Rehabilitation clinics treat patients whose hand hangs slack after a stroke or an injury. A therapist now bends the fingers by hand, one patient at a time. The clinics need a soft pneumatic rehabilitation glove for the left hand, which bends the fingers and thumb toward the palm and lets them return by themselves. It is not for hands that cramp shut. The therapist must be able to leave any digit out of the exercise.

Each glove is made to order for one patient and worn on bare, often numb skin. It runs from the clinic's own air cabinet, which stands 1 m away, sets the pressure and vents when power fails. The cabinet has one outlet: a socket of 8 mm bore, 12 mm deep, with a sprung latch 3 mm inside its face.

The maker is a small workshop for sewn and cast orthopaedic aids. It has no money for production moulds in steel and no machine that gathers cloth.

| Need | Target or limit |
|---|---|
| Volume | 30 a year |
| Hand | 185 mm long, 210 mm round the palm; wrist 150 to 200 mm round |
| Curl from rest | thumb 80°, little finger 120°, other fingers 140° |
| Load at a fingertip | 0.1 kg through the whole curl |
| Time for a full curl | 2 s |
| Air supply | 1.8 bar working, 2.0 bar at the relief valve |
| Release | every finger let go when the cabinet vents |
| Mass on the hand, without hose | 160 g at most |
| Height above the back of the wrist | 35 mm at most |
| Life | 20,000 curls |
| Skin contact | materials assessed to ISO 10993-1 |
| Direct cost | €450 a glove; €2,000 for all tooling |

# The design

**What a slack finger asks**

The fingertip load sets the moment. On a middle finger the knuckle lies about 90 mm behind the fingertip, so 0.1 kg asks 0.98 N × 90 mm = 0.088 N m with the finger out. Curled up, the lever shortens and I estimate 0.055 N m, plus about 0.04 N m to fold the finger and its knit. Each drive must therefore still push at the end of its travel, where a soft actuator is weakest.

The back of a bending finger also gets longer. The joints lie about 8 mm under the skin of the back, so a curl of 160° (2.79 rad) lengthens it by 8 × 2.79 = 22 mm.

**A sole that grows with the finger**

The usual soft bending actuator is a row of air chambers on a base that can't stretch. Here that base would have to slide 22 mm along the finger, dragging the air tube or the fingertip with it. I let the whole actuator stretch instead, and move the part that keeps its length down to the joints: two stays of polyester sailcloth, one on each side of the finger, 7 to 8.4 mm below the sole.

The actuator then only has to push lengthwise. I estimate 23 N at 1.8 bar. Its air line is 8 mm above the sole and the middle finger's stays are 8 mm below, so 23 N × 16 mm = 0.37 N m at rest. The silicone's own stiffness takes more as the finger curls: I expect 0.27 N m half curled and 0.125 fully curled. The thumb and little finger end at about 0.085.

Each stay carries about 12 N. At its narrowest, some 2.9 × 0.25 mm, that is 17 N/mm², modest for woven polyester. The stitching is the part to watch.

**Chambers that push without ballooning**

An actuator is 19 mm wide and 19 mm high, with its flat side on the finger. The fingers' inlets are about 21 mm apart, which leaves little room for more width. The index, middle and ring fingers have nine chambers, the little finger seven and the thumb six. Grooves 1.5 mm wide run all round, so that the sole stretches too.

The skin is 1.5 mm thick and the end walls 3 mm. A hoop inside each chamber, 2.4 mm wide with a 9 mm bore, holds it in shape. The webs at the grooves are dished by 22°. They turn inside out under pressure and spring back when vented, so they are also the return spring. The thumb's skin is 1.9 mm, which makes it close after the fingers.

**One casting, no glued seam**

The simple way is to cast an open tray of chambers and glue on a sole. The glue line would cross every groove, where the silicone moves most, for 20,000 curls. I cast each actuator whole in platinum-cure silicone, Shore 60 A, round soluble cores. A solid core can't come out: the rooms are up to 16 mm wide and the neck's bore is 5.6 mm.

The core's rod is held at the far end by a small silicone nose, moulded first and cast in. A U of open polyester mesh is cast into the sole of each end chamber, and its legs are sewn to the stays. The middle and ring fingers share one mould, which helps to keep tooling within €2,000.

**Cloth that holds an actuator on a bending finger**

Back and palm are knit panels stretched over a hand form. Each digit gets a sleeve and a pocket, laser cut, rolled and lap-sewn. On a finger they meet between the two outer joints. One straight tube along the index finger would leave 1.8 mm between cloth and curved sole; two leave 0.5 mm.

The shop can't gather cloth, so 32 bands are pleated over a dummy and set by steam. Each pleat sits in a groove and bears on the rib below, and the cloth stops short of the chambers' crowns. Four flat bands and three tip wraps do the rest. All are stitched to the stays by hand, and this is the largest labour item I see.

**Choosing digits, and where the valves go**

Five small solenoid valves would weigh 75 g or more with their wiring, nearly half the mass limit, and take a large bite of the €450. Five bought quarter-turn stopcocks weigh about 9 g. The therapist sets them by hand.

A plain stopcock shut under pressure would trap its air and hold that finger bent, and a numb hand may not notice. I use three-way ones: shut, they close the line and open the finger's tube to the air, through a slot of 3 × 1 mm in the barrel. No position between may trap air either. In the 6 mm plug the 2.5 mm through bore spans 2 × arcsin (2.5 / 6) = 49° of the turn, the 2.2 mm side bore 43° and the slot 60°. So the slot opens at 90 − (49 + 60) / 2, about 35°, the side bore reaches the finger's port at 90 − (49 + 43) / 2 = 44°, and the through bore leaves both finger and line only at 49°. A handle left halfway just bleeds the line. Each stopcock is turned slowly at 1.8 bar before it goes on a glove.

On the lid of the wrist box they would stand about 40 mm above the wrist, over the 35 mm limit. I hang them in the tubes between box and fingers. Their handles, 24 mm long, lean to either side so that they turn clear of tubes and neighbours.

**From one outlet to five digits**

One hose ends in a distributor inside the wrist box, with five outlets at 11.5 mm pitch. Its gallery is 5 mm across, with 2 mm of wall above and below and 1.2 mm at its round ends. At 2.0 bar the 2 mm walls see 0.2 × 2.5 / 2 = 0.25 N/mm², and the ends less. It is printed in resin, which is airtight. The box is printed in PETG and parts at the tubes' centres, so the tubes are laid in, not threaded. Its rear port is 5.4 mm for a 6 mm hose: the squeeze keeps a tug off the barb.

All tubing is bought polyurethane, 6 × 4 mm, on barbs of 4.7 to 4.8 mm. At each actuator a printed fitting hooks behind the first chamber's wall, and a collar and a cable tie hold the neck on it. The hose is cut to about 1.2 m and ends in a turned acetal plug with an O-ring, made for the cabinet's socket.

**Sewing first, silicone after**

The glove, stalls and stays are sewn before any silicone comes near the machine needle. Then each actuator is laid on its digit, its anchors are stitched, and the bands go over it. Collars, fittings and neck ties follow. The box is closed with four screws from below and set on the strap with a hook patch; last come the short tubes and their ties.

For service the box peels off and shows its screws. Changing an actuator means unpicking its bands, any tip wrap and its anchors.

The strap is 258 mm long. Round a 200 mm wrist and its cuff it needs 211 mm, which leaves 47 mm for a 26 mm hook patch and a 15 mm free tab.

**Check against the brief**

- Volume: to be tested. Nothing needs a production mould in steel, but 39 bands and wraps a glove are stitched by hand, and I haven't timed that.
- Hand: the wrist range is met by the strap; the fit of palm and fingers is to be tested at the first fitting.
- Curl: to be tested. Designed for 90° at the thumb, 140° at the little finger and 160° at the others, which I expect unloaded by 1.15 bar.
- Fingertip load: to be tested. A long finger has 0.125 N m against 0.095 at full curl. The little finger has about 0.085 against 0.08, almost no margin; if it falls short, its chambers must be made taller.
- 2 s curl: to be tested. With all five open it may take up to 4 s, depending on the cabinet's flow, and longer once the valves stand on the table. I must ask the clinic for that flow; if it is too low, the cabinet needs a stronger pump or an air reservoir.
- Air supply: to be tested. I estimate that the chambers hold 3.0 bar on the hand even if the silicone comes out soft.
- Leaving digits out: met, with a valve for each.
- Cabinet: met, with 1.2 m of hose and a spigot 7.9 mm across and 11 mm long, grooved for the latch 3 mm from its grip.
- Release: met. An open finger empties through the line when the cabinet vents, and a shut one has already emptied through its valve. Halfway, the vent opens at 35° of the turn, before the line shuts at 49°.
- Mass: missed, at about 186 g: actuators 100, cloth 31, box and distributor 31, valves 9, tubes and fittings 15. I keep the silicone thickness for strength and spring-back, so the box, distributor and valves must move from the wrist to the table: 186 − 31 − 9 = 146 g, which leaves 14 g for holding the tubes at the strap, for a stop to the curl and for a denser silicone; the glove must still be weighed. The five tubes to the glove then count as hose, and take more air to fill, which costs curl time.
- Height: met, about 27 mm at the highest valve handle, open or shut.
- Life: to be tested.
- Skin contact: to be tested, with the suppliers' papers for knit, thread and silicone.
- Cost: not costed. The hand valves, shared mould and printed parts serve it, but parts and sewing hours must be priced against €450, and all moulds against €2,000, before release.

Two limits remain. I expect the webs to bring a slack finger back nearly to its resting curve, with 0.115 N m from a full curl and 0.05 from half of it, but not to straighten it or overcome a cramp. The return is to be tested; if it is too weak, the webs must be thicker. Nothing stops the curl except the hand: I expect an empty glove to curl on to about 220° at 1.8 bar. A numb hand doesn't feel a joint being forced, so this stays open: I must work out a stop, such as a tape of fixed length along each actuator's back, and ask the clinic how far each patient's joints may bend.

**26 g too many**

The model that follows still carries the box, distributor and valves on the wrist. To be worked out are the run of five long tubes over the wrist, their hold at the strap, and a stand for the box and valves on the table. No glove is delivered before the weight is off the hand and the curl has its stop. The cabinet's flow must be known by then too, since the 2 s hang on it.

design.py (build123d, millimetres) builds the pieces and their assembly, and ends with product, the parts list, where each made piece names the folder of its shop programs. Its other words: bodies: what moves as one, the first standing still; joins: how the copies of a body hold; joints: a tree, each at 0 in the pose drawn; stops: copies that meet at the end of a range; order: each copy with the way it comes from, and how far; show: about six seconds of the product at work; stands: false if it is held, hung or bolted down; slings: cloth or cord fast to two bodies; limbs: a latch, tab or flap that bends as part of its piece; yearly: how many are made in a year; spec: the ratings, loads, sizes and flows of such a product; drives: what moves each axis; tools: tool points with their payload. Part 1 of 2:

FILE: design.py
"""Soft pneumatic rehabilitation glove, left hand.

Five seamless silicone actuators lie on the backs of the digits, under cloth bands. Air from one hose goes through
a distributor in the wrist box and five hand valves. It drives the chambers apart, so that an actuator grows as the back of
a bending finger does, while two stays keep the finger's sides at their length: the finger curls. Vented, the silicone draws it open.
"""

import functools
import math
from typing import NamedTuple

from build123d import *


# ---- Actuators of silicone, Shore 60 A: a bellows of D-shaped chambers, cast to the curve of a relaxed finger
ACT_W, ACT_H, HEEL_R = 19, 19, 3.5
GROOVE, SHOULDER_R, INLET_R, TIP_R = 1.5, 2.5, 2, 3  # a groove runs all round, so that the sole stretches too
AIR_Z = 8  # neck, passage and nose lie on one line, below the middle, so that the crown grows most and a bare actuator curls
PASSAGE_D, RIB_D, ROOT_R = 2.5, 7, 0.8  # only a hollow rib links two chambers
WEB_T, DISH = 1.5, 22  # the webs at a groove are dished by so many degrees; they turn inside out with little strain, and are the return spring
HOOP_W, HOOP_BORE = 2.4, 9  # a hoop inside each chamber keeps it from ballooning
END_T, ROOM_R = 3, 0.8
ANCHOR_L, ANCHOR_LEG, MESH_T = 8, 4, 0.25  # open mesh, cast into each end chamber's sole; its legs lap the stays and pass them the thrust, 23 N at most
NECK_D, NECK_L = 9, 8.2
NECK_BORE = 5.6  # as moulded; it stretches over the fitting's stem
NOSE_D, NOSE_L, NOSE_R = 9, 5.4, 2
NOSE_SUNK, NOSE_SOCKET = 1.5, 3  # the nose is cast first; its socket carries the far end of the core's rod
JOINT_SHARE = 0.4  # a digit's joints lie this share of its depth under its back


class Digit(NamedTuple):
    chambers: int
    pitch: float
    curve: float  # degrees from the inlet to the tip, at rest
    inlet: tuple  # the middle of the sole's rear edge
    spread: float  # toward the thumb
    dip: float  # toward the table
    roll: float  # the crown leans toward the thumb; an actuator lies square on its digit and curls in its own middle plane
    travel: float  # degrees of curl
    joint: int  # the groove at which sleeve and pocket meet, between a finger's two outer joints
    depth: float  # of the stall, under the sole
    skin: float = 1.5  # of crown, sides and sole; the thumb's is thicker, so that it closes after the fingers

    @property
    def length(self):
        return self.chambers * self.pitch

    @property
    def radius(self):
        return self.length / math.radians(self.curve)

    @property
    def joint_z(self):
        return -JOINT_SHARE * self.depth


# The fingers curl side by side
LONG = (9, 12.5, 29)  # the middle and the ring finger share one mould
DIGITS = {
    "thumb": Digit(6, 11.5, 51, (-34.5, 50.5, 60), 46, 22, 17, 90, 4, 21, 1.9),
    "index": Digit(9, 12, 33, (-45.5, 22.6, 73), 8, -4, 8, 160, 6, 19.5),
    "middle": Digit(*LONG, (-52, 1.9, 74), 3.5, -4, 8, 160, 6, 20),
    "ring": Digit(*LONG, (-48, -19.3, 73.5), 2, -4, 8, 160, 6, 19),
    "little": Digit(7, 12, 17, (-52.5, -40.3, 71.5), -2.5, -4, 7, 140, 5, 17.5),
}
FINGERS = ("index", "middle", "ring", "little")
WRAPPED = ("index", "middle", "ring")
KNUCKLE = 1.5  # pitches from the inlet to the wearer's knuckle

# ---- Glove of stretch knit, for a hand 185 long and 210 round the palm. Sleeves and pockets are cut flat, rolled and sewn.
# Back and palm are open panels, set over the hand form in place of darts and flatlocked along the sides
KNIT_T, CUFF_T = 0.5, 1  # stretch knit, and rib knit for the cuff
FINGER_R = 9
TIP_BACK = 3.75  # from the actuator's end to the centre of the fingertip
WEB_X = -87  # back and palm close between the fingers here, at the wearer's webs
VALLEY_ROWS, VALLEY_LAP = 7, 0.8  # a round valley runs between two knuckles over the last rows, and laps their ridges
FINGER_SEAM_X, THUMB_SEAM_Y, SIDE_SEAM_Z = -92, 47, 58  # each stall is sewn all round to back and palm
FOLD_R, FLAP, SEAM_LAP = 0.5, 7.5, 5  # a stall's flat top folds down into a flap, on which its lap seam is sewn
TONGUE_TURN, TONGUE_GAP, TIP_ALLOWANCE = 125, 0.5, 1  # the top runs on round the fingertip; that seam's edges stand outside
NAIL_BACK, BARE_NAIL_BACK = 9, 2.5  # from an actuator's end to where the tongue turns down, under a wrap and without one
KNUCKLE_BACK, THUMB_ROOT_BACK, RIDGE_TOP_R = 45, 26, 7.5  # the ridges of the knuckles and the thumb run this far behind the inlets
THUMB_ROOT_IN = Vector(0, 13, -2)  # the thumb's ridge bends so far into the hand
STAY_W, STAY_T = 3, 0.25  # sailcloth along both sides of each stall, level with the wearer's joints
MOUND, MOUND_R = [(-9, 11, 53), (-31, 33, 51)], 13  # the ball of the thumb
CUFF_X, CUFF_L, CUFF_Y, CUFF_Z = 6, 42, -7.5, 55
CUFF_W, CUFF_H, CUFF_R = 65, 36, 16
SEAM_GAP = 0.2
OVERLOCK_D, OVERLOCK_R, OVERLOCK_Z = 1.6, 1, -10.6
WEB_SEAM = [(-31, 33.8, 68.8), (-38, 38, 65.9), (-42.7, 40.6, 60.7)]  # where the thumb is set into the back
HAND_ROWS = [  # sections from the wrist on: x, y from and to, z from and to, corner radius
    (CUFF_X + 2, CUFF_Y - CUFF_W / 2, CUFF_Y + CUFF_W / 2, CUFF_Z - CUFF_H / 2, CUFF_Z + CUFF_H / 2, CUFF_R),
    (-1, -39.8, 26, 36.8, 72.8, 16),
    (-10, -39.6, 29.5, 36.5, 72.4, 16),
    (-19, -40.5, 35, 37.5, 71.8, 15.5),
    (-28, -43, 40, 40, 70.5, 14),
    (-37, -45, 42, 42.5, 68, 12),
    (-46, -46.5, 40, 44.5, 65.8, 10),
    (-55, -47.5, 35, 46, 64.5, 8.8),
    (-64, -47.5, 33, 47, 64, 8),
    (-72, -47.5, 33, 48, 63.6, 7.5),
    (-80, -46.5, 32, 51, 63, 5.6),
    (WEB_X - 1, -43, 29.5, 57, 62.2, 2.4),
]

# ---- Bands, wraps and strap
# The bands are of woven tape. Each is pleated into its groove and bears on the rib, with 3 N in a free curl and 12 N at the knuckle of a blocked finger
BAND_T = 0.5
BAND_W, NARROW_W, BROAD_W, BROAD_FOOT_W = 11.2, 8.6, 11, 9.7
PLEAT_W, PLEAT_H, RIB_TOP = GROOVE + 0.2, 3.7, AIR_Z + RIB_D / 2  # the groove's lips pinch the pleat
LEG_Z = -8.5  # the legs lap the stays and are sewn to them
BROAD_AT = {"middle": (2, 16, 26.8), "thumb": (8,)}  # from the inlet
FIRST_BAND = {"thumb": 2, "index": 1, "middle": 3, "ring": 1, "little": 1}
WRAP_BACK = 2.8
HOOK_W, HOOK_L, HOOK_R, HOOK_T = 36, 26, 3, 1  # one patch closes the strap, and one holds the box on it
STRAP_W, STRAP_T = 38, 1.5  # loop tape 38 mm, loops outward; it closes under the wrist
STRAP_TAB = 15  # left free beyond the hooks, to peel them by

# ---- Air parts; every barb takes tube 6 x 4
TUBE_D, TUBE_BORE = 6, 4
BARB_D, BARB_CREST, BARB_TIP, BARB_CONE, AIR_BORE = 4.2, 4.7, 3.8, 3, 2.5
HOSE_BARB, HOSE_BORE = (4.4, 4.8, 4.2), 3  # root, crest and tip; the supply is wider than a branch
HOSE_LEAD_IN = 0.3  # the chamfer on that tip enters the hose's bore
COLLAR_AF, COLLAR_L, COLLAR_R, COLLAR_BORE, LEAD_IN = 12, 4, 3, 8.8, 0.4
FLANGE_AF, FLANGE_T, FLANGE_R, FITTING_BARB_L = 10.5, 1.5, 1.5, 6
STEM_D, STEM_CREST, STEM_L = 6, 6.6, NECK_L + END_T + BARB_CONE + 0.2  # the stem's barb hooks behind the first chamber's wall
TIE_W, TIE_T, TIE_HEAD_W, TIE_HEAD_H, TIE_BITE = 2.5, 1, 4, 3.2, 0.1
NECK_TIE_TURN, TUBE_TIE_TURN = -100, 55
BARREL_D, BARREL_BORE, BARREL_LOW, BARREL_TOP, VALVE_BARB_L = 8, 6, 4, 7.5, 6
RIM_D, RIM_H = 8.8, 2
PLUG_PLAY, BEAD_D, BEAD_T, LUG_W, LUG_H = 0.06, 7.4, 1.2, 1.6, 1.2
HANDLE_L, HANDLE_H, WING_W, WING_ROOT_W, HUB_D, HUB_BORE, HUB_DEPTH = 24, 4.4, 3.2, 3.8, 9.4, 5.2, 4
SKIRT_D, SKIRT_H = 8.6, 2  # the hub stands on a skirt, which lifts the wings over the neighbours' tubes
WING_R, WING_ROOT_R, HANDLE_EDGE = 1.3, 2.5, 0.6
VALVE_TURN = 90
VENT_BORE, VENT_W, VENT_H = 2.2, 3, 1  # the plug's side bore, and a slot in the barrel that opens before the line has shut, so that no position traps air
# Each handle turns clear of all tubes and of its neighbours, open or shut, and no tube bends under R17
VALVES = {  # centre, heading, climb, lean toward the thumb, handle off its open stop
    "thumb": ((-16.2, 31.9, 77.8), -55, 16, 12, 9),
    "index": ((-12.3, 12, 81.4), -35, 8, 17, 17),
    "middle": ((-13.1, -4.3, 81.6), -18, 7, 10, 5),
    "ring": ((-12.3, -19.1, 82.1), -3, 6, -19, 0),
    "little": ((-17.5, -34.9, 81.1), 14, 10, -31, 3),
}

# ---- Wrist box
BOX_AT, BOX_TURN = (25.2, -11), -6
BOX_L, BOX_W, BOX_R, BOX_EDGE = 42, 67, 4, 1.8
BOX_H, BOX_WALL, PORT_Z = 18, 2, 8  # the base ends at the tubes' centres
RIDGE_L, RIDGE_W, RIDGE_H, RIDGE_R, RIDGE_EDGE = 16, 62, 2, 2, 0.8
PORT_PITCH, PORT_D = 11.5, 6.2
PORTS = {name: (2 - i) * PORT_PITCH for i, name in enumerate(DIGITS)}
HOSE_Y, HOSE_PORT_D = -26, 5.4  # base and cover squeeze the hose, which takes a tug off its barb
FIT = 0.3  # a side, between printed pieces
LIP_T, LIP_H, LIP_L = 1.2, 2, 24
SCREW_X, FRONT_SCREW_Y, REAR_SCREW_Y, SCREW_D, SCREW_L = BOX_L / 2 - BOX_R, BOX_W / 2 - BOX_R, 18, 2.2, 9.5
HEAD_D, HEAD_H, HEAD_R, RECESS_L, RECESS_W = 4.2, 1.8, 0.8, 2, 0.5
BOSS_D, CLEAR_D, PILOT_D, PILOT_DEPTH, SINK_D, SINK_DEPTH = 6.2, 2.6, 1.9, 7.5, 4.6, 4.5
SCREWS = [(x, side * y) for x, y in ((-SCREW_X, FRONT_SCREW_Y), (SCREW_X, REAR_SCREW_Y)) for side in (-1, 1)]
BAR_L, BAR_W, BAR_H, BAR_R, GALLERY_D, BAR_BARB_L = 10, 59.4, 9, 1, 5, 8  # the distributor
CRADLE_T, CRADLE_L, CRADLE_Y = 2, 4, 1.5 * PORT_PITCH

# ---- Hose. It runs on for about 1.2 m to the pump unit; only a short length is drawn, with the plug at its end
HOSE_WAY, HOSE_END, HOSE_HEADING, HOSE_DIP = (77, -49, 70), (112, -56.5, 52), -6, 22
PLUG_BARB_L, GRIP_D, GRIP_L, SPIGOT_D, SPIGOT_L = 8, 10, 5, 7.9, 11  # fits an 8 mm socket
ORING_BORE, ORING_CORD, ORING_AT, ORING_GROOVE_D, GROOVE_W = 5.5, 1.5, 7.8, 5.6, 2
LATCH_AT, LATCH_D, PLUG_CHAMFER = 3, 6.5, 0.5

# ---- Supply. The glove has no electrics: pump, relief valve and controller stand in a cabinet of their own.
# Air goes plug > hose > distributor > feed > valve > tube > fitting > actuator, and vents the same way.
# A valve that is shut closes its feed and opens its finger's tube to the air. At every angle between, the finger is open to the line, the air or both.
WORK_BAR, RELIEF_BAR = 1.8, 2.0  # on the hand the chambers bear 3.6 bar without ballooning, and 3.0 if the silicone comes out at Shore 55
# At the working pressure an actuator is 20 wide. After what its own silicone takes, a long one gives 0.37 N m at rest, 0.27 half curled
# and 0.125 fully curled (thumb and little finger: 0.35, 0.24 and 0.085). Fully curled, the payload asks 0.055 and a slack finger in its knit 0.04.
# Vented, the webs open a finger with 0.115 N m from a full curl and 0.05 from half of it: enough for the slack hand that the glove is for, not for a spastic one.
RATED_MOMENT, PEAK_MOMENT = 0.23, 0.27  # N m, the weakest digit half curled, at the working and the relief pressure
FIST = {"thumb": 0.83, "index": 0.95, "middle": 0.94, "ring": 0.94, "little": 0.86}  # shares of their travel, unloaded, at one pressure of 0.85 bar
CURL_SECONDS, FINGER_LOAD = 2, 0.1  # a full stroke, and kg at a fingertip

MIN_Z = (Align.CENTER, Align.CENTER, Align.MIN)


# ---- Places

def station(d, s):
    """The place s along an actuator's sole, x toward the tip and z toward the crown. The piece's origin is the groove at the joint."""
    return Pos(0, 0, -d.radius) * Rot(0, math.degrees((s - d.joint * d.pitch) / d.radius), 0) * Pos(0, 0, d.radius)


def seat(d):
    """Where an actuator lies on the hand."""
    return Pos(d.inlet) * Rot(0, 0, 180 - d.spread) * Rot(0, d.dip, 0) * Rot(d.roll, 0, 0) * station(d, 0).inverse()


def on(d, s):
    return seat(d) * station(d, s)


def core_point(d, s):
    """The middle of the wearer's finger under station s."""
    return (on(d, s) * Pos(0, 0, -FINGER_R)).position


def way(place, direction=(1, 0, 0)):
    return (place * Pos(direction)).position - place.position


def neck_root(d):
    """The middle of the neck, on the first chamber's inlet face."""
    return station(d, GROOVE / 2) * Pos(0, 0, AIR_Z)


def nose_root(d):
    """The middle of the nose, on the last chamber's end face, z outward."""
    return station(d, d.length - GROOVE / 2) * Pos(0, 0, AIR_Z) * Rot(0, 90, 0)


def mouth(d):
    """The end of the neck, x toward the valve."""
    return seat(d) * neck_root(d) * Pos(-NECK_L, 0, 0) * Rot(0, 0, 180)


def valve_place(name):
    """A valve's centre: x along its ports toward the box, z toward its handle."""
    centre, heading, climb, lean, _ = VALVES[name]
    return Pos(centre) * Rot(0, 0, heading) * Rot(0, -climb, 0) * Rot(-lean, 0, 0)


def handle_turn(name):
    return VALVES[name][-1]


CUFF = Pos(CUFF_X + CUFF_L / 2, CUFF_Y, CUFF_Z)
HAND = Pos(0, 0, SIDE_SEAM_Z)
BOX = Pos(*BOX_AT, CUFF_Z + CUFF_H / 2 + STRAP_T + HOOK_T) * Rot(0, 0, BOX_TURN)
BAR = BOX * Pos(0, 0, PORT_Z)
PLUG = Pos(HOSE_END) * Rot(0, 0, HOSE_HEADING) * Rot(0, 90 + HOSE_DIP, 0)


# ---- Actuators

def d_section(width, low, high, heel=0):
    """A flat-bottomed arch across x."""
    with BuildSketch(Plane.YZ) as section:
        with BuildLine():
            spring = high - width / 2
            Polyline((width / 2, spring), (width / 2, low), (-width / 2, low), (-width / 2, spring))
            ThreePointArc((-width / 2, spring), (0, high), (width / 2, spring))
        make_face()
        if heel:
            fillet(vertices().group_by(Axis.Y)[0], heel)
    return section.sketch


def dish(inside):
    """What a groove takes from the chamber that lies toward +x, about its rib; inside, the web too."""
    rib, rim, slope = RIB_D / 2, ACT_H - AIR_Z - SHOULDER_R, math.tan(math.radians(DISH))
    at_rim = GROOVE / 2 + inside * WEB_T * math.hypot(1, slope)
    root = at_rim + (rim - rib) * slope
    hub = [(root, 0)] if inside else [(0, 0), (0, rib)]
    with BuildPart() as part:
        with BuildSketch():
            Polygon((-ACT_W, 0), *hub, (root, rib), (at_rim - rim * slope, 2 * rim), (-ACT_W, 2 * rim), align=None)
            fillet(vertices().sort_by_distance((root, rib))[0], ROOT_R)
        revolve(axis=Axis.X)
    return part.part


@functools.cache
def chamber(d, rear_end, front_end, inside):
    """A chamber, or the room in it, about its own middle. Each side is a web, or an end wall of the actuator."""
    skin = d.skin * inside
    arch = d_section(ACT_W - 2 * skin, skin, ACT_H - skin, HEEL_R - skin / 2)
    middle, web = station(d, 0).inverse(), dish(inside)
    with BuildPart() as part:
        extrude(arch, d.pitch, both=True)
        for side, end, end_r in ((-1, rear_end, INLET_R), (1, front_end, TIP_R)):
            groove = middle * station(d, side * (d.pitch - GROOVE * end) / 2) * Pos(0, 0, AIR_Z) * Rot(0, 0, 90 + 90 * side)
            if end:
                split(bisect_by=Plane(groove * Pos(END_T * inside, 0, 0) * Rot(0, 90, 0)))
            else:
                add(groove * Rot(-90, 0, 0) * web, mode=Mode.SUBTRACT)
            flanks = [face for face in part.faces() if face.bounding_box().min.X < 0 < face.bounding_box().max.X]
            rim = [edge for face in flanks for edge in face.edges() if all(side * corner.X > 0 for corner in edge.vertices())]
            fillet(rim, ROOM_R if inside else end_r if end else SHOULDER_R)
        if inside:
            with BuildSketch(Plane.YZ):
                with Locations((0, AIR_Z)):
                    Circle(ACT_H)
                    Circle(HOOP_BORE / 2, mode=Mode.SUBTRACT)
            extrude(amount=HOOP_W / 2, both=True, mode=Mode.SUBTRACT)
    return part.part


def chambers(d, inside):
    return [station(d, (i + 0.5) * d.pitch) * chamber(d, i == 0, i == d.chambers - 1, inside) for i in range(d.chambers)]


def nose(socket=0):
    with BuildPart() as part:
        with Locations((0, 0, -NOSE_SUNK)):
            Cylinder(NOSE_D / 2, NOSE_SUNK + NOSE_L, align=MIN_Z)
        fillet(part.edges().sort_by(Axis.Z)[-1], NOSE_R)
        if socket:
            with Locations((0, 0, -NOSE_SUNK)):
                Cylinder(PASSAGE_D / 2, socket, align=MIN_Z, mode=Mode.SUBTRACT)
    return part.part


def make_nose():
    return nose(NOSE_SOCKET)


def anchor_path():
    """The middle of the mesh across x: up one leg, across the sole and down the other."""
    y = (ACT_W - MESH_T) / 2
    with BuildLine(Plane.YZ) as path:
        FilletPolyline((y, -ANCHOR_LEG), (y, MESH_T / 2), (-y, MESH_T / 2), (-y, -ANCHOR_LEG), radius=FOLD_R + MESH_T / 2)
    return path.wire()


def make_anchor():
    path = anchor_path()
    with BuildPart() as part:
        with BuildSketch(Plane.XY.offset(-ANCHOR_LEG)):
            with Locations((0, (ACT_W - MESH_T) / 2)):
                Rectangle(ANCHOR_L, MESH_T)
        sweep(path=path)
    return part.part


def anchor_places(d):
    return [station(d, s) for s in (d.pitch / 2, d.length - d.pitch / 2)]


def actuator_outside(d):
    """All that the mould encloses, but for the nose and the anchors' edges."""
    row = chambers(d, False)
    with BuildPart() as part:
        add(row)
        with Locations(neck_root(d) * Rot(0, -90, 0)):
            Cylinder(NECK_D / 2, NECK_L, align=MIN_Z)
    return part.part


def neck_bore(d, beyond):
    """From the first chamber's room to beyond the neck's mouth"""
    with BuildPart() as part:
        with Locations(neck_root(d) * Pos(END_T + ROOM_R, 0, 0) * Rot(0, -90, 0)):
            Cylinder(NECK_BORE / 2, END_T + ROOM_R + NECK_L + beyond, align=MIN_Z)
    return part.part


def passage(d):
    """Through every rib, and into the nose's socket"""
    with BuildSketch(Plane.YZ) as bore:
        with Locations((0, AIR_Z)):
            Circle(PASSAGE_D / 2)
    with BuildPart() as part:
        revolve(station(d, d.pitch / 2) * bore.sketch, Axis((0, 0, -d.radius), (0, 1, 0)), d.curve * (d.chambers - 1) / d.chambers)
        with Locations(nose_root(d) * Pos(0, 0, -END_T - ROOM_R)):
            Cylinder(PASSAGE_D / 2, END_T + ROOM_R - NOSE_SUNK + NOSE_SOCKET, align=MIN_Z)
    return part.solids()


def actuator_room(d, beyond=1):
    """The air space"""
    hollows = [*chambers(d, True), *passage(d), neck_bore(d, beyond)]
    with BuildPart() as part:
        add(hollows)
    return part.part


def actuator(name):
    d = DIGITS[name]
    outside, hollows = actuator_outside(d), (actuator_room(d), *(place * make_anchor() for place in anchor_places(d)), nose_root(d) * nose())
    with BuildPart() as part:
        add(outside)
        for hollow in hollows:
            add(hollow, mode=Mode.SUBTRACT)
    return part.part


def make_thumb_actuator():
    return actuator("thumb")


def make_index_actuator():
    return actuator("index")


def make_long_actuator():
    return actuator("middle")


def make_little_actuator():
    return actuator("little")


# ---- Glove

def capsule(start, end, radius):
    """A rod with round ends."""
    start, end = Vector(start), Vector(end)
    with BuildPart() as part:
        with BuildSketch():
            SlotCenterToCenter((end - start).length, 2 * radius)
            split(bisect_by=Plane.XZ)
        revolve(axis=Axis.X)
    return Plane((start + end) / 2, x_dir=end - start, z_dir=(end - start).cross(Vector(0, 0, 1))).location * part.part


def finger_section(inset, depth, top_r=FOLD_R + KNIT_T):
    """A digit under the sole: a flat top and a round underside, as its stall has."""
    y, side = FINGER_R - inset, FINGER_R - depth
    with BuildSketch(Plane.YZ) as section:
        with BuildLine():
            FilletPolyline((y, side), (y, -inset), (-y, -inset), (-y, side), radius=top_r - inset)
            ThreePointArc((-y, side), (0, inset - depth), (y, side))
        make_face()
    return section.sketch


def hand_section(x, y0, y1, z0, z1, r, inset):
    """A rounded oblong across the hand, as one smooth curve that starts under the palm."""
    a, b, y, z = (y1 - y0) / 2 - r, (z1 - z0) / 2 - r, (y0 + y1) / 2, (z0 + z1) / 2
    corner = [(a + (r - inset) * math.sin(t), -b - (r - inset) * math.cos(t)) for t in map(math.radians, range(0, 90, 18))]
    quarter = [*((a * share, inset - b - r) for share in (0.4, 0.7, 0.9)), *corner]
    half = [*quarter, (a + r - inset, 0), *((u, -v) for u, v in reversed(quarter))]
    ring = [(0, inset - b - r), *half, (0, b + r - inset), *((-u, v) for u, v in reversed(half))]
    return Face(Wire(Edge.make_spline([Vector(x, y + u, z + v) for u, v in ring], periodic=True, parameters=list(range(len(ring) + 1)))))


def ridge(places, inset, depth):
    """A digit's root through these places: round on top at the first, and like its stall at the last."""
    blend = (FOLD_R + KNIT_T - RIDGE_TOP_R) / (len(places) - 1)
    sections = [place * finger_section(inset, depth, RIDGE_TOP_R + k * blend) for k, place in enumerate(places)]
    with BuildPart() as part:
        loft(sections)
    return part.part


def finger_root(name, inset):
    """From past the finger's seam over the knuckle, to a ridge that sinks into the back of the hand on its way to the wrist."""
    d = DIGITS[name]
    reach = finger_seam(d) + d.pitch / 2 + inset
    root, section = ridge([on(d, reach * k / 3) for k in range(4)], inset, d.depth), finger_section(inset, d.depth, RIDGE_TOP_R)
    with BuildPart() as part:
        add(root)
        extrude(on(d, 0) * section, KNUCKLE_BACK, dir=(Vector(CUFF_X, CUFF_Y, CUFF_Z + FINGER_R) - Vector(d.inlet)).normalized())
    return part.part


def thumb_root(inset):
    """From the ball of the thumb to past its slanted seam."""
    d, st = DIGITS["thumb"], stall_of("thumb")
    places = [on(d, inset - THUMB_ROOT_BACK) * Pos(THUMB_ROOT_IN), on(d, -THUMB_ROOT_BACK / 2) * Pos(THUMB_ROOT_IN / 4), st.place]
    root, section = ridge(places, inset, d.depth), finger_section(inset, d.depth)
    with BuildPart() as part:
        add(root)
        extrude(st.place * section, st.length + inset, dir=way(st.place))
    return part.part


def valley(inner, outer, inset):
    """The scoop between two neighbouring fingers' ridges; it runs out at the rear."""
    flanks = [Plane(on(DIGITS[name], 0) * Pos(0, side * FINGER_R, 0) * Rot(90, 0, 0)) for name, side in ((inner, 1), (outer, -1))]
    with BuildPart() as part:
        for k, (x, _, _, _, top, _) in enumerate(HAND_ROWS[-VALLEY_ROWS:]):
            a, b = (Axis((x, 0, top), (0, 1, 0)).intersect(flank) for flank in flanks)
            radius = (a - b).length / 2 + VALLEY_LAP
            with BuildSketch(Plane((a + b) / 2 + Vector(0, 0, radius / 3 if k else radius + KNIT_T), x_dir=(0, 0, 1), z_dir=(1, 0, 0))):
                Circle(radius + inset)
        loft()
    return part.part


def hand_form(inset):
    """The hand from the wrist to past the digits' seams, inset from the glove's outside."""
    sections = [hand_section(*row, inset) for row in HAND_ROWS]
    swellings = [*(finger_root(name, inset) for name in FINGERS), thumb_root(inset), capsule(*MOUND, MOUND_R - inset)]
    valleys = [valley(*pair, inset) for pair in zip(FINGERS, FINGERS[1:])]
    with BuildPart() as part:
        loft(sections)
        split(bisect_by=Plane.YZ.offset(WEB_X + inset))
        add(valleys, mode=Mode.SUBTRACT)
        for swelling in swellings:
            add(swelling)
    return HAND.inverse() * part.part


@functools.cache
def glove_skin():
    outside, inside = hand_form(0), hand_form(KNIT_T)
    with BuildPart() as part:
        add(outside)
        add(inside, mode=Mode.SUBTRACT)
    return part.part


def glove_panel(side, reach):
    """The knit above (1) or below (-1) the side seam, from the cuff to the fingers' seam, and so far toward the thumb."""
    skin = glove_skin()
    with BuildPart() as part:
        add(skin)
        with BuildSketch():
            with Locations((CUFF_X, reach)):
                Rectangle(CUFF_X - FINGER_SEAM_X, 2 * CUFF_W, align=Align.MAX)
        extrude(amount=side * CUFF_H, mode=Mode.INTERSECT)
    return part.part


def make_glove_back():
    return glove_panel(1, CUFF_W)


def make_glove_palm():
    return glove_panel(-1, THUMB_SEAM_Y)


@functools.cache
def finger_seam(d):
    """The station at which a finger's actuator passes the seam of its stall."""
    return min((k / 10 for k in range(round(10 * d.length))), key=lambda s: abs(on(d, s).position.X - FINGER_SEAM_X))


class Stall(NamedTuple):
    """A sleeve or pocket: a straight tube with a flat top and a round underside, on a chord of its actuator's curve."""
    place: Location  # the rear end of its top, x toward the tip
    length: float  # of the flat top
    depth: float
    mitre: float  # degrees; sleeve and pocket are sewn together all round

    @property
    def side(self):
        """How far down the flat sides reach."""
        return self.depth - BELLY_R

    @property
    def cut_back(self):
        return (self.depth + 1) * math.tan(math.radians(self.mitre))

    @property
    def tongue_r(self):
        return self.side / (1 - math.cos(math.radians(TONGUE_TURN)))


BELLY_R = FINGER_R - (KNIT_T + SEAM_GAP) / 2  # outside; the underside comes up inside the flap
BELLY_Y = BELLY_R - FINGER_R
TONGUE_R = BELLY_R - KNIT_T - TONGUE_GAP  # half of the tongue's width


@functools.cache
def stall_of(name, tip=False):
    d = DIGITS[name]
    root = finger_seam(d) if name in FINGERS else 0
    nail = d.length - (NAIL_BACK if name in WRAPPED else BARE_NAIL_BACK)
    start, end = (d.joint * d.pitch, nail) if tip else (root, d.joint * d.pitch)
    half = (end - start) / d.radius / 2
    return Stall(on(d, start) * Rot(0, math.degrees(half), 0), 2 * d.radius * math.sin(half), d.depth, math.degrees(half))


def stall_place(name, tip=False):
    return stall_of(name, tip).place


def stall_path(st):
    """The middle of the cloth round a stall, across x: up the flap, over the top, down, round the underside and up inside the flap."""
    y, top, fold, belly = FINGER_R - KNIT_T / 2, -KNIT_T / 2, FOLD_R + KNIT_T / 2, BELLY_R - KNIT_T / 2
    with BuildLine(Plane.YZ) as path:
        FilletPolyline((y, -FLAP), (y, top), (-y, top), (-y, -st.side), radius=fold)
        ThreePointArc((-y, -st.side), (BELLY_Y, -st.side - belly), (BELLY_Y + belly, -st.side))
        Line((BELLY_Y + belly, -st.side), (BELLY_Y + belly, SEAM_LAP - FLAP))
    return path.wire()


def stall_tube(st, outline):
    """The rolled cloth, trimmed to an outline seen from the side."""
    path = stall_path(st)
    with BuildPart() as part:
        with BuildSketch(Plane.XY.offset(-FLAP)):
            with Locations((0, FINGER_R - KNIT_T / 2)):
                Rectangle(4 * st.length, KNIT_T)
        sweep(path=path)
        extrude(outline, ACT_W, both=True, mode=Mode.INTERSECT)
    return part.part


def sleeve(name):
    """A closed tube from its seam on back and palm to the joint."""
    st = stall_of(name)
    with BuildSketch(Plane.XZ) as outline:
        Polygon((-st.depth, 1), (-st.depth, -st.depth - 1), (st.length - st.cut_back, -st.depth - 1), (st.length, 0), (st.length, 1), align=None)
    tube = stall_tube(st, outline.sketch)
    seams = [Plane((FINGER_SEAM_X, 0, 0), z_dir=(-1, 0, 0))] if name in FINGERS else [Plane((0, THUMB_SEAM_Y, 0), z_dir=(0, 1, 0)), Plane((0, 0, SIDE_SEAM_Z), z_dir=(0, 0, -1))]
    with BuildPart() as part:
        add(tube)
        for seam in seams:
            split(bisect_by=Plane(st.place.inverse() * seam.location))
    return part.part


def tongue_end(st):
    """Where a pocket's tongue has gone round the fingertip: x runs on down its flat end, z points outward."""
    return Pos(st.length, 0, -st.tongue_r) * Rot(0, TONGUE_TURN, 0) * Pos(0, BELLY_Y, st.tongue_r)


def pocket_tube(name):
    """From the joint to the fingertip, where its rim stands out beyond the tongue."""
    st, turn = stall_of(name, True), math.radians(TONGUE_TURN)
    fold = FOLD_R + KNIT_T
    rim = lambda angle, r=st.tongue_r + TIP_ALLOWANCE: (st.length + r * math.sin(angle), r * math.cos(angle) - st.tongue_r)
    shoulder = math.acos((st.tongue_r - fold) / (st.tongue_r + TIP_ALLOWANCE))
    chin = (rim(turn)[0] + (st.depth + 1 + rim(turn)[1]) / math.tan(turn), -st.depth - 1)
    with BuildSketch(Plane.XZ) as outline:
        with BuildLine():
            Polyline(rim(turn), chin, (st.cut_back, -st.depth - 1), (0, 0), (0, 1), (st.length, 1), (st.length, -fold), rim(shoulder))
            ThreePointArc(rim(shoulder), rim((shoulder + turn) / 2), rim(turn))
        make_face()
    return stall_tube(st, outline.sketch)


def pocket(name):
    """The tube, closed by its tongue."""
    st, tube = stall_of(name, True), pocket_tube(name)
    with BuildPart() as part:
        add(tube)
        with BuildSketch(Plane.YZ.offset(st.length)):
            with Locations((BELLY_Y, -KNIT_T / 2)):
                Rectangle(2 * TONGUE_R, KNIT_T)
        revolve(axis=Axis((st.length, 0, -st.tongue_r), (0, 1, 0)), revolution_arc=TONGUE_TURN)
        with BuildSketch(Plane(tongue_end(st))):
            Ellipse(TONGUE_R / math.sin(math.radians(TONGUE_TURN)), TONGUE_R)
            split(bisect_by=Plane.YZ)
        extrude(amount=-KNIT_T)
    return part.part


def overlock(points):
    """The raised stitching of a seam."""
    with BuildPart() as part:
        with BuildLine():
            FilletPolyline(*points, radius=OVERLOCK_R)
        with BuildSketch(Plane(points[0], z_dir=Vector(points[1]) - Vector(points[0]))):
            Circle(OVERLOCK_D / 2)
        sweep()
    return part.part


def stall_seam(name):
    """Along a pocket's flap, under the stay, and round the fingertip."""
    st, reach, slant = stall_of(name, True), BELLY_R + OVERLOCK_D / 2 + SEAM_GAP / 2, math.sin(math.radians(TONGUE_TURN))
    along_flap = [Pos(x, FINGER_R + SEAM_GAP, OVERLOCK_Z) for x in (st.cut_back, st.length + st.tongue_r / 3)]
    round_tip = [tongue_end(st) * Pos(reach / slant * math.sin(a), reach * math.cos(a), 0) for a in map(math.radians, range(20, 161, 28))]
    return overlock([place.position for place in (*along_flap, *round_tip)])


def stay_outline(name):
    """A stay as it is cut: it runs level with the wearer's joints, and rises at both ends to the anchors"""
    d = DIGITS[name]
    spot = lambda s, z: tuple((station(d, s) * Pos(0, 0, z)).position)[::2]
    rear, front = KNUCKLE * d.pitch, d.length - 2 * d.pitch
    upper, lower = ([spot(s, d.joint_z + edge * STAY_W / 2) for s in (rear, (rear + front) / 2, front)] for edge in (1, -1))
    lap = [((d.pitch + ANCHOR_L) / 2, -FOLD_R), ((d.pitch - ANCHOR_L) / 2, -FOLD_R), ((d.pitch - ANCHOR_L) / 2, -ANCHOR_LEG)]
    with BuildSketch() as outline:
        with BuildLine():
            ThreePointArc(*upper)
            ThreePointArc(*lower)
            Polyline(upper[0], *(spot(s, z) for s, z in lap), lower[0])
            Polyline(upper[2], *(spot(d.length - s, z) for s, z in lap), lower[2])
        make_face()
    return outline.sketch


def stay(name):
    outline = stay_outline(name)
    with BuildPart() as part:
        extrude(outline, STAY_T, dir=(0, 0, 1))
    return part.part


def stay_places(d):
    return [seat(d) * Pos(0, y, 0) * Rot(90, 0, 0) for y in (FINGER_R + STAY_T, -FINGER_R)]


def make_thumb_stay():
    return stay("thumb")


def make_index_stay():
    return stay("index")


def make_middle_stay():
    return stay("middle")


def make_ring_stay():
    return stay("ring")


def make_little_stay():
    return stay("little")


def make_web_seam():
    return overlock(WEB_SEAM)


def make_thumb_sleeve():
    return sleeve("thumb")


def make_thumb_pocket():
    return pocket("thumb")


def make_index_sleeve():
    return sleeve("index")


def make_index_pocket():
    return pocket("index")


def make_middle_sleeve():
    return sleeve("middle")


def make_middle_pocket():
    return pocket("middle")


def make_ring_sleeve():
    return sleeve("ring")


def make_ring_pocket():
    return pocket("ring")


def make_little_sleeve():
    return sleeve("little")


def make_little_pocket():
    return pocket("little")


def make_cuff():
    with BuildPart() as part:
        with BuildSketch(Plane.YZ):
            RectangleRounded(CUFF_W, CUFF_H, CUFF_R)
            RectangleRounded(CUFF_W - 2 * CUFF_T, CUFF_H - 2 * CUFF_T, CUFF_R - CUFF_T, mode=Mode.SUBTRACT)
            with Locations((0, -CUFF_H / 2)):
                Rectangle(SEAM_GAP, 4 * CUFF_T, mode=Mode.SUBTRACT)  # the seam
        extrude(amount=CUFF_L / 2, both=True)
    return part.part


def strap_path():
    """From the sewn end at the thumb's side, once round the wrist and on under it. The long lap takes wrists of 150 to 200 round"""
    y, z = (CUFF_W + STRAP_T) / 2, (CUFF_H + STRAP_T) / 2
    over, tail = y + STRAP_T + SEAM_GAP, z + STRAP_T + HOOK_T
    with BuildLine(Plane.YZ) as path:
        FilletPolyline((y, 0), (y, -z), (-y, -z), (-y, z), (over, z), (over, -tail), (-HOOK_L / 2 - STRAP_TAB, -tail), radius=CUFF_R + STRAP_T / 2)
    return path.wire()


def make_wrist_strap():
    path = strap_path()
    with BuildPart() as part:
        with BuildSketch():
            with Locations((0, (CUFF_W + STRAP_T) / 2)):
                Rectangle(STRAP_W, STRAP_T)
        sweep(path=path)
    return part.part


def make_hook_patch():
    with BuildPart() as part:
        with BuildSketch():
            RectangleRounded(HOOK_W, HOOK_L, HOOK_R)
        extrude(amount=HOOK_T)
    return part.part


# ---- Bands

def band_form(grow):
    """Two chambers and the groove between them, down to the rib, as a band covers them."""
    foot = LEG_Z - 3
    arch, pleat = (d_section(ACT_W + 2 * grow, foot, top + grow) for top in (ACT_H, RIB_TOP))
    with BuildPart() as shoulder:
        extrude(Pos(PLEAT_W / 2 - grow, 0, 0) * arch, BAND_W, dir=(1, 0, 0))
        fillet(shoulder.faces().sort_by(Axis.X)[0].edges().sort_by(Axis.Z)[1:], SHOULDER_R + grow)
    with BuildPart() as part:
        extrude(pleat, BAND_W, both=True)
        add(shoulder.part)
        mirror(about=Plane.YZ)
    return part.part


def band(width):
    """A strip that lies flat on the sides, and is pleated into the groove."""
    outside, inside, top = band_form(BAND_T), band_form(0), RIB_TOP + PLEAT_H
    with BuildPart() as part:
        add(outside)
        add(inside, mode=Mode.SUBTRACT)
        with Locations((0, 0, LEG_Z)):
            Box(width, 2 * ACT_W, top - LEG_Z, align=MIN_Z, mode=Mode.INTERSECT)
    return part.part


def make_band():
    return band(BAND_W)


def make_narrow_band():
    return band(NARROW_W)


def make_broad_band():
    """A strip that lies flat over the chambers; it narrows toward its ends, as the finger curves."""
    outside, inside = d_section(ACT_W + 2 * BAND_T, LEG_Z, ACT_H + BAND_T), d_section(ACT_W, LEG_Z - 1, ACT_H)
    with BuildPart() as part:
        extrude(outside, BROAD_W, both=True)
        extrude(inside, BROAD_W, both=True, mode=Mode.SUBTRACT)
        with BuildSketch(Plane.XZ):
            Polygon((-BROAD_FOOT_W / 2, LEG_Z), (BROAD_FOOT_W / 2, LEG_Z), (BROAD_W / 2, ACT_H + 1), (-BROAD_W / 2, ACT_H + 1), align=None)
        extrude(amount=ACT_W, both=True, mode=Mode.INTERSECT)
    return part.part


def wrap_form(grow):
    """The rounded end of an actuator and its fingertip, as the tip wrap covers them."""
    radius = ACT_W / 2 + grow
    section = d_section(2 * radius, LEG_Z - 3, ACT_H + grow)
    with BuildPart() as part:
        extrude(section, WRAP_BACK + 3, dir=(-1, 0, 0))
        revolve(split(section, Plane.XZ, mode=Mode.PRIVATE), Axis.Z, 180)
    return part.part


def make_tip_wrap():
    outside, inside = wrap_form(BAND_T), wrap_form(0)
    with BuildPart() as part:
        add(outside)
        add(inside, mode=Mode.SUBTRACT)
        split(bisect_by=Plane.XY.offset(LEG_Z))
        split(bisect_by=Plane.YZ.offset(-WRAP_BACK))
    return part.part


# ---- Air parts

def barb(length, root=BARB_D, crest=BARB_CREST, tip=BARB_TIP):
    """A hose barb along z."""
    with BuildPart() as part:
        with BuildSketch(Plane.XZ):
            Polygon((0, 0), (root / 2, 0), (root / 2, length - BARB_CONE), (crest / 2, length - BARB_CONE), (tip / 2, length), (0, length), align=None)
        revolve(axis=Axis.Z)
    return part.part


def hose_barb(length):
    """The supply's wider barb, with its lead-in."""
    blank = barb(length, *HOSE_BARB)
    with BuildPart() as part:
        add(blank)
        chamfer(part.faces().sort_by(Axis.Z)[-1].edges(), HOSE_LEAD_IN)
    return part.part


def make_inlet_fitting():
    """The flange stands on z = 0, with the tube's barb above and the neck's stem below."""
    tube_end, neck_end = barb(FITTING_BARB_L), barb(STEM_L, STEM_D, STEM_CREST, NECK_BORE - LEAD_IN)
    with BuildPart() as part:
        with BuildSketch():
            RegularPolygon(FLANGE_AF / 2, 6, major_radius=False)
            fillet(vertices(), FLANGE_R)
        extrude(amount=FLANGE_T)
        add([Pos(0, 0, FLANGE_T) * tube_end, Rot(180, 0, 0) * neck_end])
        Cylinder(AIR_BORE / 2, 4 * STEM_L, mode=Mode.SUBTRACT)
    return part.part


def make_inlet_collar():
    """Squeezes the end of the neck onto the fitting's stem."""
    with BuildPart() as part:
        with BuildSketch():
            RegularPolygon(COLLAR_AF / 2, 6, major_radius=False)
            fillet(vertices(), COLLAR_R)
            Circle(COLLAR_BORE / 2, mode=Mode.SUBTRACT)
        extrude(amount=-COLLAR_L)
        chamfer(part.faces().filter_by(Plane.XY).edges(), LEAD_IN)
    return part.part


def cable_tie(round_d):
    """A cable tie drawn tight round z, its tail cut off at the head."""
    inner = round_d / 2 - TIE_BITE
    with BuildPart() as part:
        Cylinder(inner + TIE_T, TIE_W)
        with Locations((0, inner + TIE_HEAD_H / 2 - 0.2, 0)):
            Box(TIE_HEAD_W, TIE_HEAD_H, TIE_HEAD_W)
        with Locations((0, inner + TIE_HEAD_H, 0)):
            Box(TIE_T, 2 * TIE_T, TIE_W)
        Cylinder(inner, 2 * TIE_HEAD_W, mode=Mode.SUBTRACT)
    return part.part


def make_neck_tie():
    return cable_tie(NECK_D)


def make_tube_tie():
    return cable_tie(TUBE_D)


def rim_sector(start, end, inner, outer):
    """A sector of the barrel's rim, between two angles."""
    with BuildPart() as part:
        with BuildSketch(Plane.XZ.rotated((0, 0, start))):
            with Locations((inner, BARREL_TOP - LUG_H)):
                Rectangle(outer - inner, 2 * LUG_H, align=Align.MIN)
        revolve(axis=Axis.Z, revolution_arc=end - start)
    return part.part


LUG_ANGLE = math.degrees(2 * LUG_W / BARREL_D)


def make_valve_body():
    port = barb(BARREL_D / 2 + VALVE_BARB_L)
    notch = rim_sector(-LUG_ANGLE / 2, VALVE_TURN + LUG_ANGLE / 2, 1, BARREL_D)  # the quarter-turn stops
    with BuildPart() as part:
        with Locations((0, 0, -BARREL_LOW)):
            Cylinder(BARREL_D / 2, BARREL_LOW + BARREL_TOP, align=MIN_Z)
        with Locations((0, 0, BARREL_TOP - RIM_H)):
            Cylinder(RIM_D / 2, RIM_H, align=MIN_Z)
        add([Rot(0, 90, 0) * port, Rot(0, -90, 0) * port])
        add(notch, mode=Mode.SUBTRACT)
        Cylinder(BARREL_BORE / 2, 4 * BARREL_TOP, mode=Mode.SUBTRACT)
        Cylinder(AIR_BORE / 2, 2 * HANDLE_L, rotation=(0, 90, 0), mode=Mode.SUBTRACT)
        with Locations((0, -BARREL_D / 2, 0)):
            Box(VENT_W, BARREL_D / 2, VENT_H, mode=Mode.SUBTRACT)  # the vent
    return part.part


def make_valve_plug():
    under, low = BARREL_TOP + PLUG_PLAY, -BARREL_LOW - PLUG_PLAY
    lug = Pos(0, 0, PLUG_PLAY) * rim_sector(-LUG_ANGLE / 2, LUG_ANGLE / 2, 1, BARREL_D / 2)
    with BuildPart() as part:
        with BuildSketch(Plane.XY.offset(under + SKIRT_H)):
            tip = HANDLE_L / 2
            Polygon((tip, -WING_W / 2), (tip, WING_W / 2), (0, WING_ROOT_W / 2), (-tip, WING_W / 2), (-tip, -WING_W / 2), (0, -WING_ROOT_W / 2), align=None)
            Circle(HUB_D / 2)
            fillet([v for v in vertices() if abs(v.X) > tip - 1], WING_R)
            fillet([v for v in vertices() if abs(v.X) < HUB_D / 2 and abs(v.Y) > 1], WING_ROOT_R)
        extrude(amount=HANDLE_H)
        fillet(part.faces().sort_by(Axis.Z)[-1].edges(), HANDLE_EDGE)
        with Locations((0, 0, under)):
            Cylinder(SKIRT_D / 2, SKIRT_H, align=MIN_Z)
        with Locations((0, 0, low)):
            Cylinder((BARREL_BORE - PLUG_PLAY) / 2, under - low, align=MIN_Z)
        with Locations((0, 0, low - BEAD_T)):
            Cone(BARREL_BORE / 2, BEAD_D / 2, BEAD_T, align=MIN_Z)
        add(lug)
        with Locations((0, 0, under + SKIRT_H + HANDLE_H - HUB_DEPTH)):
            Cylinder(HUB_BORE / 2, HUB_DEPTH, align=MIN_Z, mode=Mode.SUBTRACT)
        Cylinder(AIR_BORE / 2, BARREL_D, rotation=(0, 90, 0), mode=Mode.SUBTRACT)
        with Locations((0, BARREL_D / 4, 0)):
            Cylinder(VENT_BORE / 2, BARREL_D / 2, rotation=(90, 0, 0), mode=Mode.SUBTRACT)  # meets the finger's port when shut
    return part.part


def tube(start, start_l, end, end_l, through=()):
    """Tube from the origin along x to the place end, as seen from start; it is straight where it sits on a barb."""
    end = start.inverse() * end
    free = [Vector(start_l, 0, 0), *((start.inverse() * Pos(p)).position for p in through), (end * Pos(-end_l, 0, 0)).position]
    with BuildPart() as part:
        with BuildLine():
            Line((0, 0, 0), free[0])
            Spline(*free, tangents=((1, 0, 0), way(end)), tangent_scalars=(1, 1))
            Line(free[-1], end.position)
        with BuildSketch(Plane.YZ):
            Circle(TUBE_D / 2)
            Circle(TUBE_BORE / 2, mode=Mode.SUBTRACT)
        sweep()
    return part.part


def finger_tube_place(name):
    return mouth(DIGITS[name]) * Pos(FLANGE_T, 0, 0)


def feed_tube_place(name):
    return valve_place(name) * Pos(BARREL_D / 2, 0, 0)


HOSE = BAR * Pos(BAR_L / 2, HOSE_Y, 0)


def finger_tube(name):
    return tube(finger_tube_place(name), FITTING_BARB_L, valve_place(name) * Pos(-BARREL_D / 2, 0, 0), VALVE_BARB_L)


def feed_tube(name):
    return tube(feed_tube_place(name), VALVE_BARB_L, BAR * Pos(-BAR_L / 2, PORTS[name], 0), (BOX_L - BAR_L) / 2)


def make_hose():
    return tube(HOSE, (BOX_L - BAR_L) / 2, PLUG * Rot(0, -90, 0), PLUG_BARB_L, [HOSE_WAY])


def make_hose_plug():
    """The grip stands on z = 0, with the barb below it and the spigot above"""
    hose_end = hose_barb(PLUG_BARB_L)
    with BuildPart() as part:
        Cylinder(GRIP_D / 2, GRIP_L, align=MIN_Z)
        chamfer(part.edges().filter_by(GeomType.CIRCLE), PLUG_CHAMFER)
        Cylinder(SPIGOT_D / 2, GRIP_L + SPIGOT_L, align=MIN_Z)
        chamfer(part.edges().sort_by(Axis.Z)[-1], PLUG_CHAMFER)
        with BuildSketch(Plane.XZ):
            with Locations((LATCH_D / 2, GRIP_L + LATCH_AT), (ORING_GROOVE_D / 2, GRIP_L + ORING_AT)):
                Rectangle(SPIGOT_D, GROOVE_W, align=(Align.MIN, Align.CENTER))
        revolve(axis=Axis.Z, mode=Mode.SUBTRACT)
        add(Rot(180, 0, 0) * hose_end)
        Cylinder(HOSE_BORE / 2, 4 * SPIGOT_L, mode=Mode.SUBTRACT)
    return part.part


def make_o_ring():
    with BuildPart() as part:
        Torus((ORING_BORE + ORING_CORD) / 2, ORING_CORD / 2)
    return part.part


# ---- Wrist box

def make_distributor():
    """One inlet and five outlets on a closed gallery"""
    port, supply = barb(BAR_BARB_L), hose_barb(BAR_BARB_L)
    outlets = [Pos(-BAR_L / 2, y, 0) * Rot(0, -90, 0) for y in PORTS.values()]
    inlet = Pos(BAR_L / 2, HOSE_Y, 0) * Rot(0, 90, 0)
    gallery = capsule((0, HOSE_Y, 0), (0, -HOSE_Y, 0), GALLERY_D / 2)
    with BuildPart() as part:
        Box(BAR_L, BAR_W, BAR_H)
        chamfer(part.edges(), BAR_R)
        add([inlet * supply, *(place * port for place in outlets)])
        add(gallery, mode=Mode.SUBTRACT)
        for places, bore in ((outlets, AIR_BORE), ([inlet], HOSE_BORE)):
            with Locations(*(place * Pos(0, 0, -BAR_L / 2) for place in places)):
                Cylinder(bore / 2, BAR_L / 2 + BAR_BARB_L, align=MIN_Z, mode=Mode.SUBTRACT)
    return part.part


def screw_bosses():
    """Four bosses, each run into the nearest wall"""
    with BuildSketch() as bosses:
        with Locations(*SCREWS):
            Circle(BOSS_D / 2)
    return bosses.sketch


def tube_ports():
    """The five openings in the front wall and the hose's in the rear one."""
    with BuildPart() as part:
        with Locations(*((-BOX_L / 2, y, PORT_Z) for y in PORTS.values())):
            Cylinder(PORT_D / 2, 4 * BOX_WALL, rotation=(0, 90, 0))
        with Locations((BOX_L / 2, HOSE_Y, PORT_Z)):
            Cylinder(HOSE_PORT_D / 2, 4 * BOX_WALL, rotation=(0, 90, 0))
    return part.part

def make_box_base():
    """A tray with a cradle for the distributor and two lips that locate the cover"""
    ports, bosses = tube_ports(), screw_bosses()
    with BuildPart() as part:
        with BuildSketch():
            RectangleRounded(BOX_L, BOX_W, BOX_R)
        extrude(amount=PORT_Z)
        chamfer(part.faces().sort_by(Axis.Z)[0].edges(), LEAD_IN)
        with BuildSketch(Plane.XY.offset(BOX_WALL)):
            RectangleRounded(BOX_L - 2 * BOX_WALL, BOX_W - 2 * BOX_WALL, BOX_R - BOX_WALL)
        extrude(amount=PORT_Z, mode=Mode.SUBTRACT)
        with BuildSketch(Plane.XY.offset(BOX_WALL)):
            add(bosses)
            with GridLocations(BAR_L + CRADLE_T + 2 * FIT, 2 * CRADLE_Y, 2, 2):
                Rectangle(CRADLE_T, CRADLE_L)
            with GridLocations(0, BOX_W - BOX_WALL - LIP_T - 2 * FIT - BOX_WALL / 2, 1, 2):
                Rectangle(LIP_L, LIP_T + BOX_WALL / 2)
        extrude(amount=PORT_Z - BOX_WALL)
        with BuildSketch(Plane.XY.offset(BOX_WALL)):
            with GridLocations(0, 2 * CRADLE_Y, 1, 2):
                Rectangle(BAR_L + 2 * FIT, CRADLE_L)
        extrude(amount=PORT_Z - BOX_WALL - BAR_H / 2)
        with BuildSketch(Plane.XY.offset(PORT_Z)):
            with GridLocations(0, BOX_W - 2 * BOX_WALL - LIP_T - 2 * FIT, 1, 2):
                Rectangle(LIP_L, LIP_T)
        extrude(amount=LIP_H)
        chamfer(part.edges().group_by(Axis.Z)[-1].filter_by(Axis.X), LEAD_IN)
        with Locations(*(Pos(x, y, 0) * Rot(180, 0, 0) for x, y in SCREWS)):
            CounterBoreHole(CLEAR_D / 2, SINK_D / 2, SINK_DEPTH)
        add(ports, mode=Mode.SUBTRACT)
    return part.part


def make_box_cover():
    ports, bosses = tube_ports(), screw_bosses()
    with BuildPart() as part:
        with BuildSketch(Plane.XY.offset(PORT_Z)):
            RectangleRounded(BOX_L, BOX_W, BOX_R)
        extrude(amount=BOX_H - PORT_Z)
        fillet(part.faces().sort_by(Axis.Z)[-1].edges(), BOX_EDGE)
        with BuildSketch(Plane.XY.offset(BOX_H)):
            RectangleRounded(RIDGE_L, RIDGE_W, RIDGE_R)
        extrude(amount=RIDGE_H)
        chamfer(part.faces().sort_by(Axis.Z)[-1].edges(), RIDGE_EDGE)
        with BuildSketch(Plane.XY.offset(PORT_Z)):
            RectangleRounded(BOX_L - 2 * BOX_WALL, BOX_W - 2 * BOX_WALL, BOX_R - BOX_WALL)
            add(bosses, mode=Mode.SUBTRACT)
        extrude(amount=BOX_H - PORT_Z - BOX_WALL, mode=Mode.SUBTRACT)
        with BuildSketch(Plane.XY.offset(PORT_Z + BAR_H / 2 + FIT)):
            with GridLocations(0, 2 * CRADLE_Y, 1, 2):
                Rectangle(BAR_L, CRADLE_T)  # ribs that hold the distributor down
        extrude(amount=BOX_H - BOX_WALL - PORT_Z - BAR_H / 2 - FIT)
        with Locations(*((x, y, PORT_Z) for x, y in SCREWS)):
            Cylinder(PILOT_D / 2, PILOT_DEPTH, align=MIN_Z, mode=Mode.SUBTRACT)
        add(ports, mode=Mode.SUBTRACT)
    return part.part


def make_screw():
    """Pan-head screw for plastics; it points to -z."""
    with BuildPart() as part:
        Cylinder(HEAD_D / 2, HEAD_H, align=MIN_Z)
        fillet(part.edges().sort_by(Axis.Z)[-1], HEAD_R)
        with Locations((0, 0, -SCREW_L)):
            Cylinder(SCREW_D / 2, SCREW_L, align=MIN_Z)
        with Locations((0, 0, HEAD_H)):
            Box(RECESS_L, RECESS_W, RECESS_L, mode=Mode.SUBTRACT)
            Box(RECESS_W, RECESS_L, RECESS_L, mode=Mode.SUBTRACT)
    return part.part


# ---- Assembly

GROOVES = [(name, i) for name, d in DIGITS.items() for i in range(FIRST_BAND[name], d.chambers)]
NARROW = [(name, i) for name, i in GROOVES if name == "thumb" or name in WRAPPED and i == DIGITS[name].chambers - 1]
BANDS = [(name, i * DIGITS[name].pitch) for name, i in GROOVES if (name, i) not in NARROW]
NARROW_BANDS = [(name, i * DIGITS[name].pitch) for name, i in NARROW]
BROAD_BANDS = [(name, s) for name, places in BROAD_AT.items() for s in places]
AXIAL = Rot(0, 90, 0)  # turns a piece's z along a tube

if __name__ == "__main__":
    long_actuator, plain, narrow, broad, wrap = make_long_actuator(), make_band(), make_narrow_band(), make_broad_band(), make_tip_wrap()
    anchor, end_cap = make_anchor(), make_nose()
    fitting, collar, neck_tie, tube_tie = make_inlet_fitting(), make_inlet_collar(), make_neck_tie(), make_tube_tie()
    valve_body, valve_plug, screw, hooks = make_valve_body(), make_valve_plug(), make_screw(), make_hook_patch()
    assembly = Compound(children=[
        HAND * make_glove_back(),  # Glove back-1
        HAND * make_glove_palm(),  # Glove palm-1
        CUFF * make_cuff(),  # Cuff-1
        CUFF * make_wrist_strap(),  # Wrist strap-1
        CUFF * Pos(0, 0, -CUFF_H / 2 - STRAP_T - HOOK_T) * hooks,  # Hook patch-1
        BOX * Pos(0, 0, -HOOK_T) * hooks,  # Hook patch-2
        stall_place("thumb") * make_thumb_sleeve(),  # Thumb sleeve-1
        stall_place("thumb", True) * make_thumb_pocket(),  # Thumb pocket-1
        stall_place("index") * make_index_sleeve(),  # Index sleeve-1
        stall_place("index", True) * make_index_pocket(),  # Index pocket-1
        stall_place("middle") * make_middle_sleeve(),  # Middle sleeve-1
        stall_place("middle", True) * make_middle_pocket(),  # Middle pocket-1
        stall_place("ring") * make_ring_sleeve(),  # Ring sleeve-1
        stall_place("ring", True) * make_ring_pocket(),  # Ring pocket-1
        stall_place("little") * make_little_sleeve(),  # Little sleeve-1
        stall_place("little", True) * make_little_pocket(),  # Little pocket-1
        stall_place("thumb", True) * stall_seam("thumb"),  # Thumb seam-1
        stall_place("index", True) * stall_seam("index"),  # Index seam-1
        stall_place("middle", True) * stall_seam("middle"),  # Middle seam-1
        stall_place("ring", True) * stall_seam("ring"),  # Ring seam-1
        stall_place("little", True) * stall_seam("little"),  # Little seam-1
        Pos() * make_web_seam(),  # Web seam-1
        seat(DIGITS["thumb"]) * make_thumb_actuator(),  # Thumb actuator-1
        seat(DIGITS["index"]) * make_index_actuator(),  # Index actuator-1
        seat(DIGITS["middle"]) * long_actuator,  # Long actuator-1
        seat(DIGITS["ring"]) * long_actuator,  # Long actuator-2
        seat(DIGITS["little"]) * make_little_actuator(),  # Little actuator-1
        *[place * make_thumb_stay() for place in stay_places(DIGITS["thumb"])],  # Thumb stay
        *[place * make_index_stay() for place in stay_places(DIGITS["index"])],  # Index stay
        *[place * make_middle_stay() for place in stay_places(DIGITS["middle"])],  # Middle stay
        *[place * make_ring_stay() for place in stay_places(DIGITS["ring"])],  # Ring stay
        *[place * make_little_stay() for place in stay_places(DIGITS["little"])],  # Little stay
        *[seat(d) * place * anchor for d in DIGITS.values() for place in anchor_places(d)],  # Anchor
        *[seat(d) * nose_root(d) * end_cap for d in DIGITS.values()],  # Nose
        *[on(DIGITS[name], s) * plain for name, s in BANDS],  # Band
        *[on(DIGITS[name], s) * narrow for name, s in NARROW_BANDS],  # Narrow band
        *[on(DIGITS[name], s) * broad for name, s in BROAD_BANDS],  # Broad band
        *[on(DIGITS[name], DIGITS[name].length - TIP_BACK) * wrap for name in WRAPPED],  # Tip wrap
        *[mouth(d) * AXIAL * Rot(0, 0, 30) * fitting for d in DIGITS.values()],  # Inlet fitting
        *[mouth(d) * AXIAL * Rot(0, 0, 30) * collar for d in DIGITS.values()],  # Inlet collar
        *[mouth(d) * Pos(-COLLAR_L - TIE_HEAD_W / 2 - 0.1, 0, 0) * Rot(90 - NECK_TIE_TURN, 0, 0) * AXIAL * neck_tie for d in DIGITS.values()],  # Neck tie
        *[finger_tube_place(name) * Pos(TIE_HEAD_W / 2 + 0.3, 0, 0) * Rot(90 - TUBE_TIE_TURN, 0, 0) * AXIAL * tube_tie for name in DIGITS],  # Tube tie
        *[valve_place(name) * valve_body for name in DIGITS],  # Valve body
        *[valve_place(name) * Rot(0, 0, handle_turn(name)) * valve_plug for name in DIGITS],  # Valve plug
        finger_tube_place("thumb") * finger_tube("thumb"),  # Thumb tube-1
        finger_tube_place("index") * finger_tube("index"),  # Index tube-1
        finger_tube_place("middle") * finger_tube("middle"),  # Middle tube-1
        finger_tube_place("ring") * finger_tube("ring"),  # Ring tube-1
        finger_tube_place("little") * finger_tube("little"),  # Little tube-1
        feed_tube_place("thumb") * feed_tube("thumb"),  # Thumb feed-1
        feed_tube_place("index") * feed_tube("index"),  # Index feed-1
        feed_tube_place("middle") * feed_tube("middle"),  # Middle feed-1
        feed_tube_place("ring") * feed_tube("ring"),  # Ring feed-1
        feed_tube_place("little") * feed_tube("little"),  # Little feed-1
        BOX * make_box_base(),  # Box base-1
        BOX * make_box_cover(),  # Box cover-1
        BAR * make_distributor(),  # Distributor-1
        *[BOX * Pos(x, y, SINK_DEPTH) * Rot(180, 0, 0) * screw for x, y in SCREWS],  # Box screw
        HOSE * make_hose(),  # Hose-1
        PLUG * make_hose_plug(),  # Hose plug-1
        PLUG * Pos(0, 0, GRIP_L + ORING_AT) * make_o_ring(),  # O-ring-1
    ])


# ---- Product

def made(name, material, finish):
    return {name: {"folder": name.lower().replace(" ", "_"), "material": material, "finish": finish}}


GLOVE_BLUE, BAND_BLUE, THREAD, MILKY, BOX_BLUE = "#18265a fabric", "#1f3678 fabric", "#33224f fabric", "#c9d3da rubber", "#0060b8 plastic"
ACTUATORS = {"thumb": "Thumb actuator-1", "index": "Index actuator-1", "middle": "Long actuator-1", "ring": "Long actuator-2", "little": "Little actuator-1"}
STOPCOCK = "three-way quarter-turn air stopcock with 4 mm barbs, 2.5 mm bore and a vent slot, 4 bar"
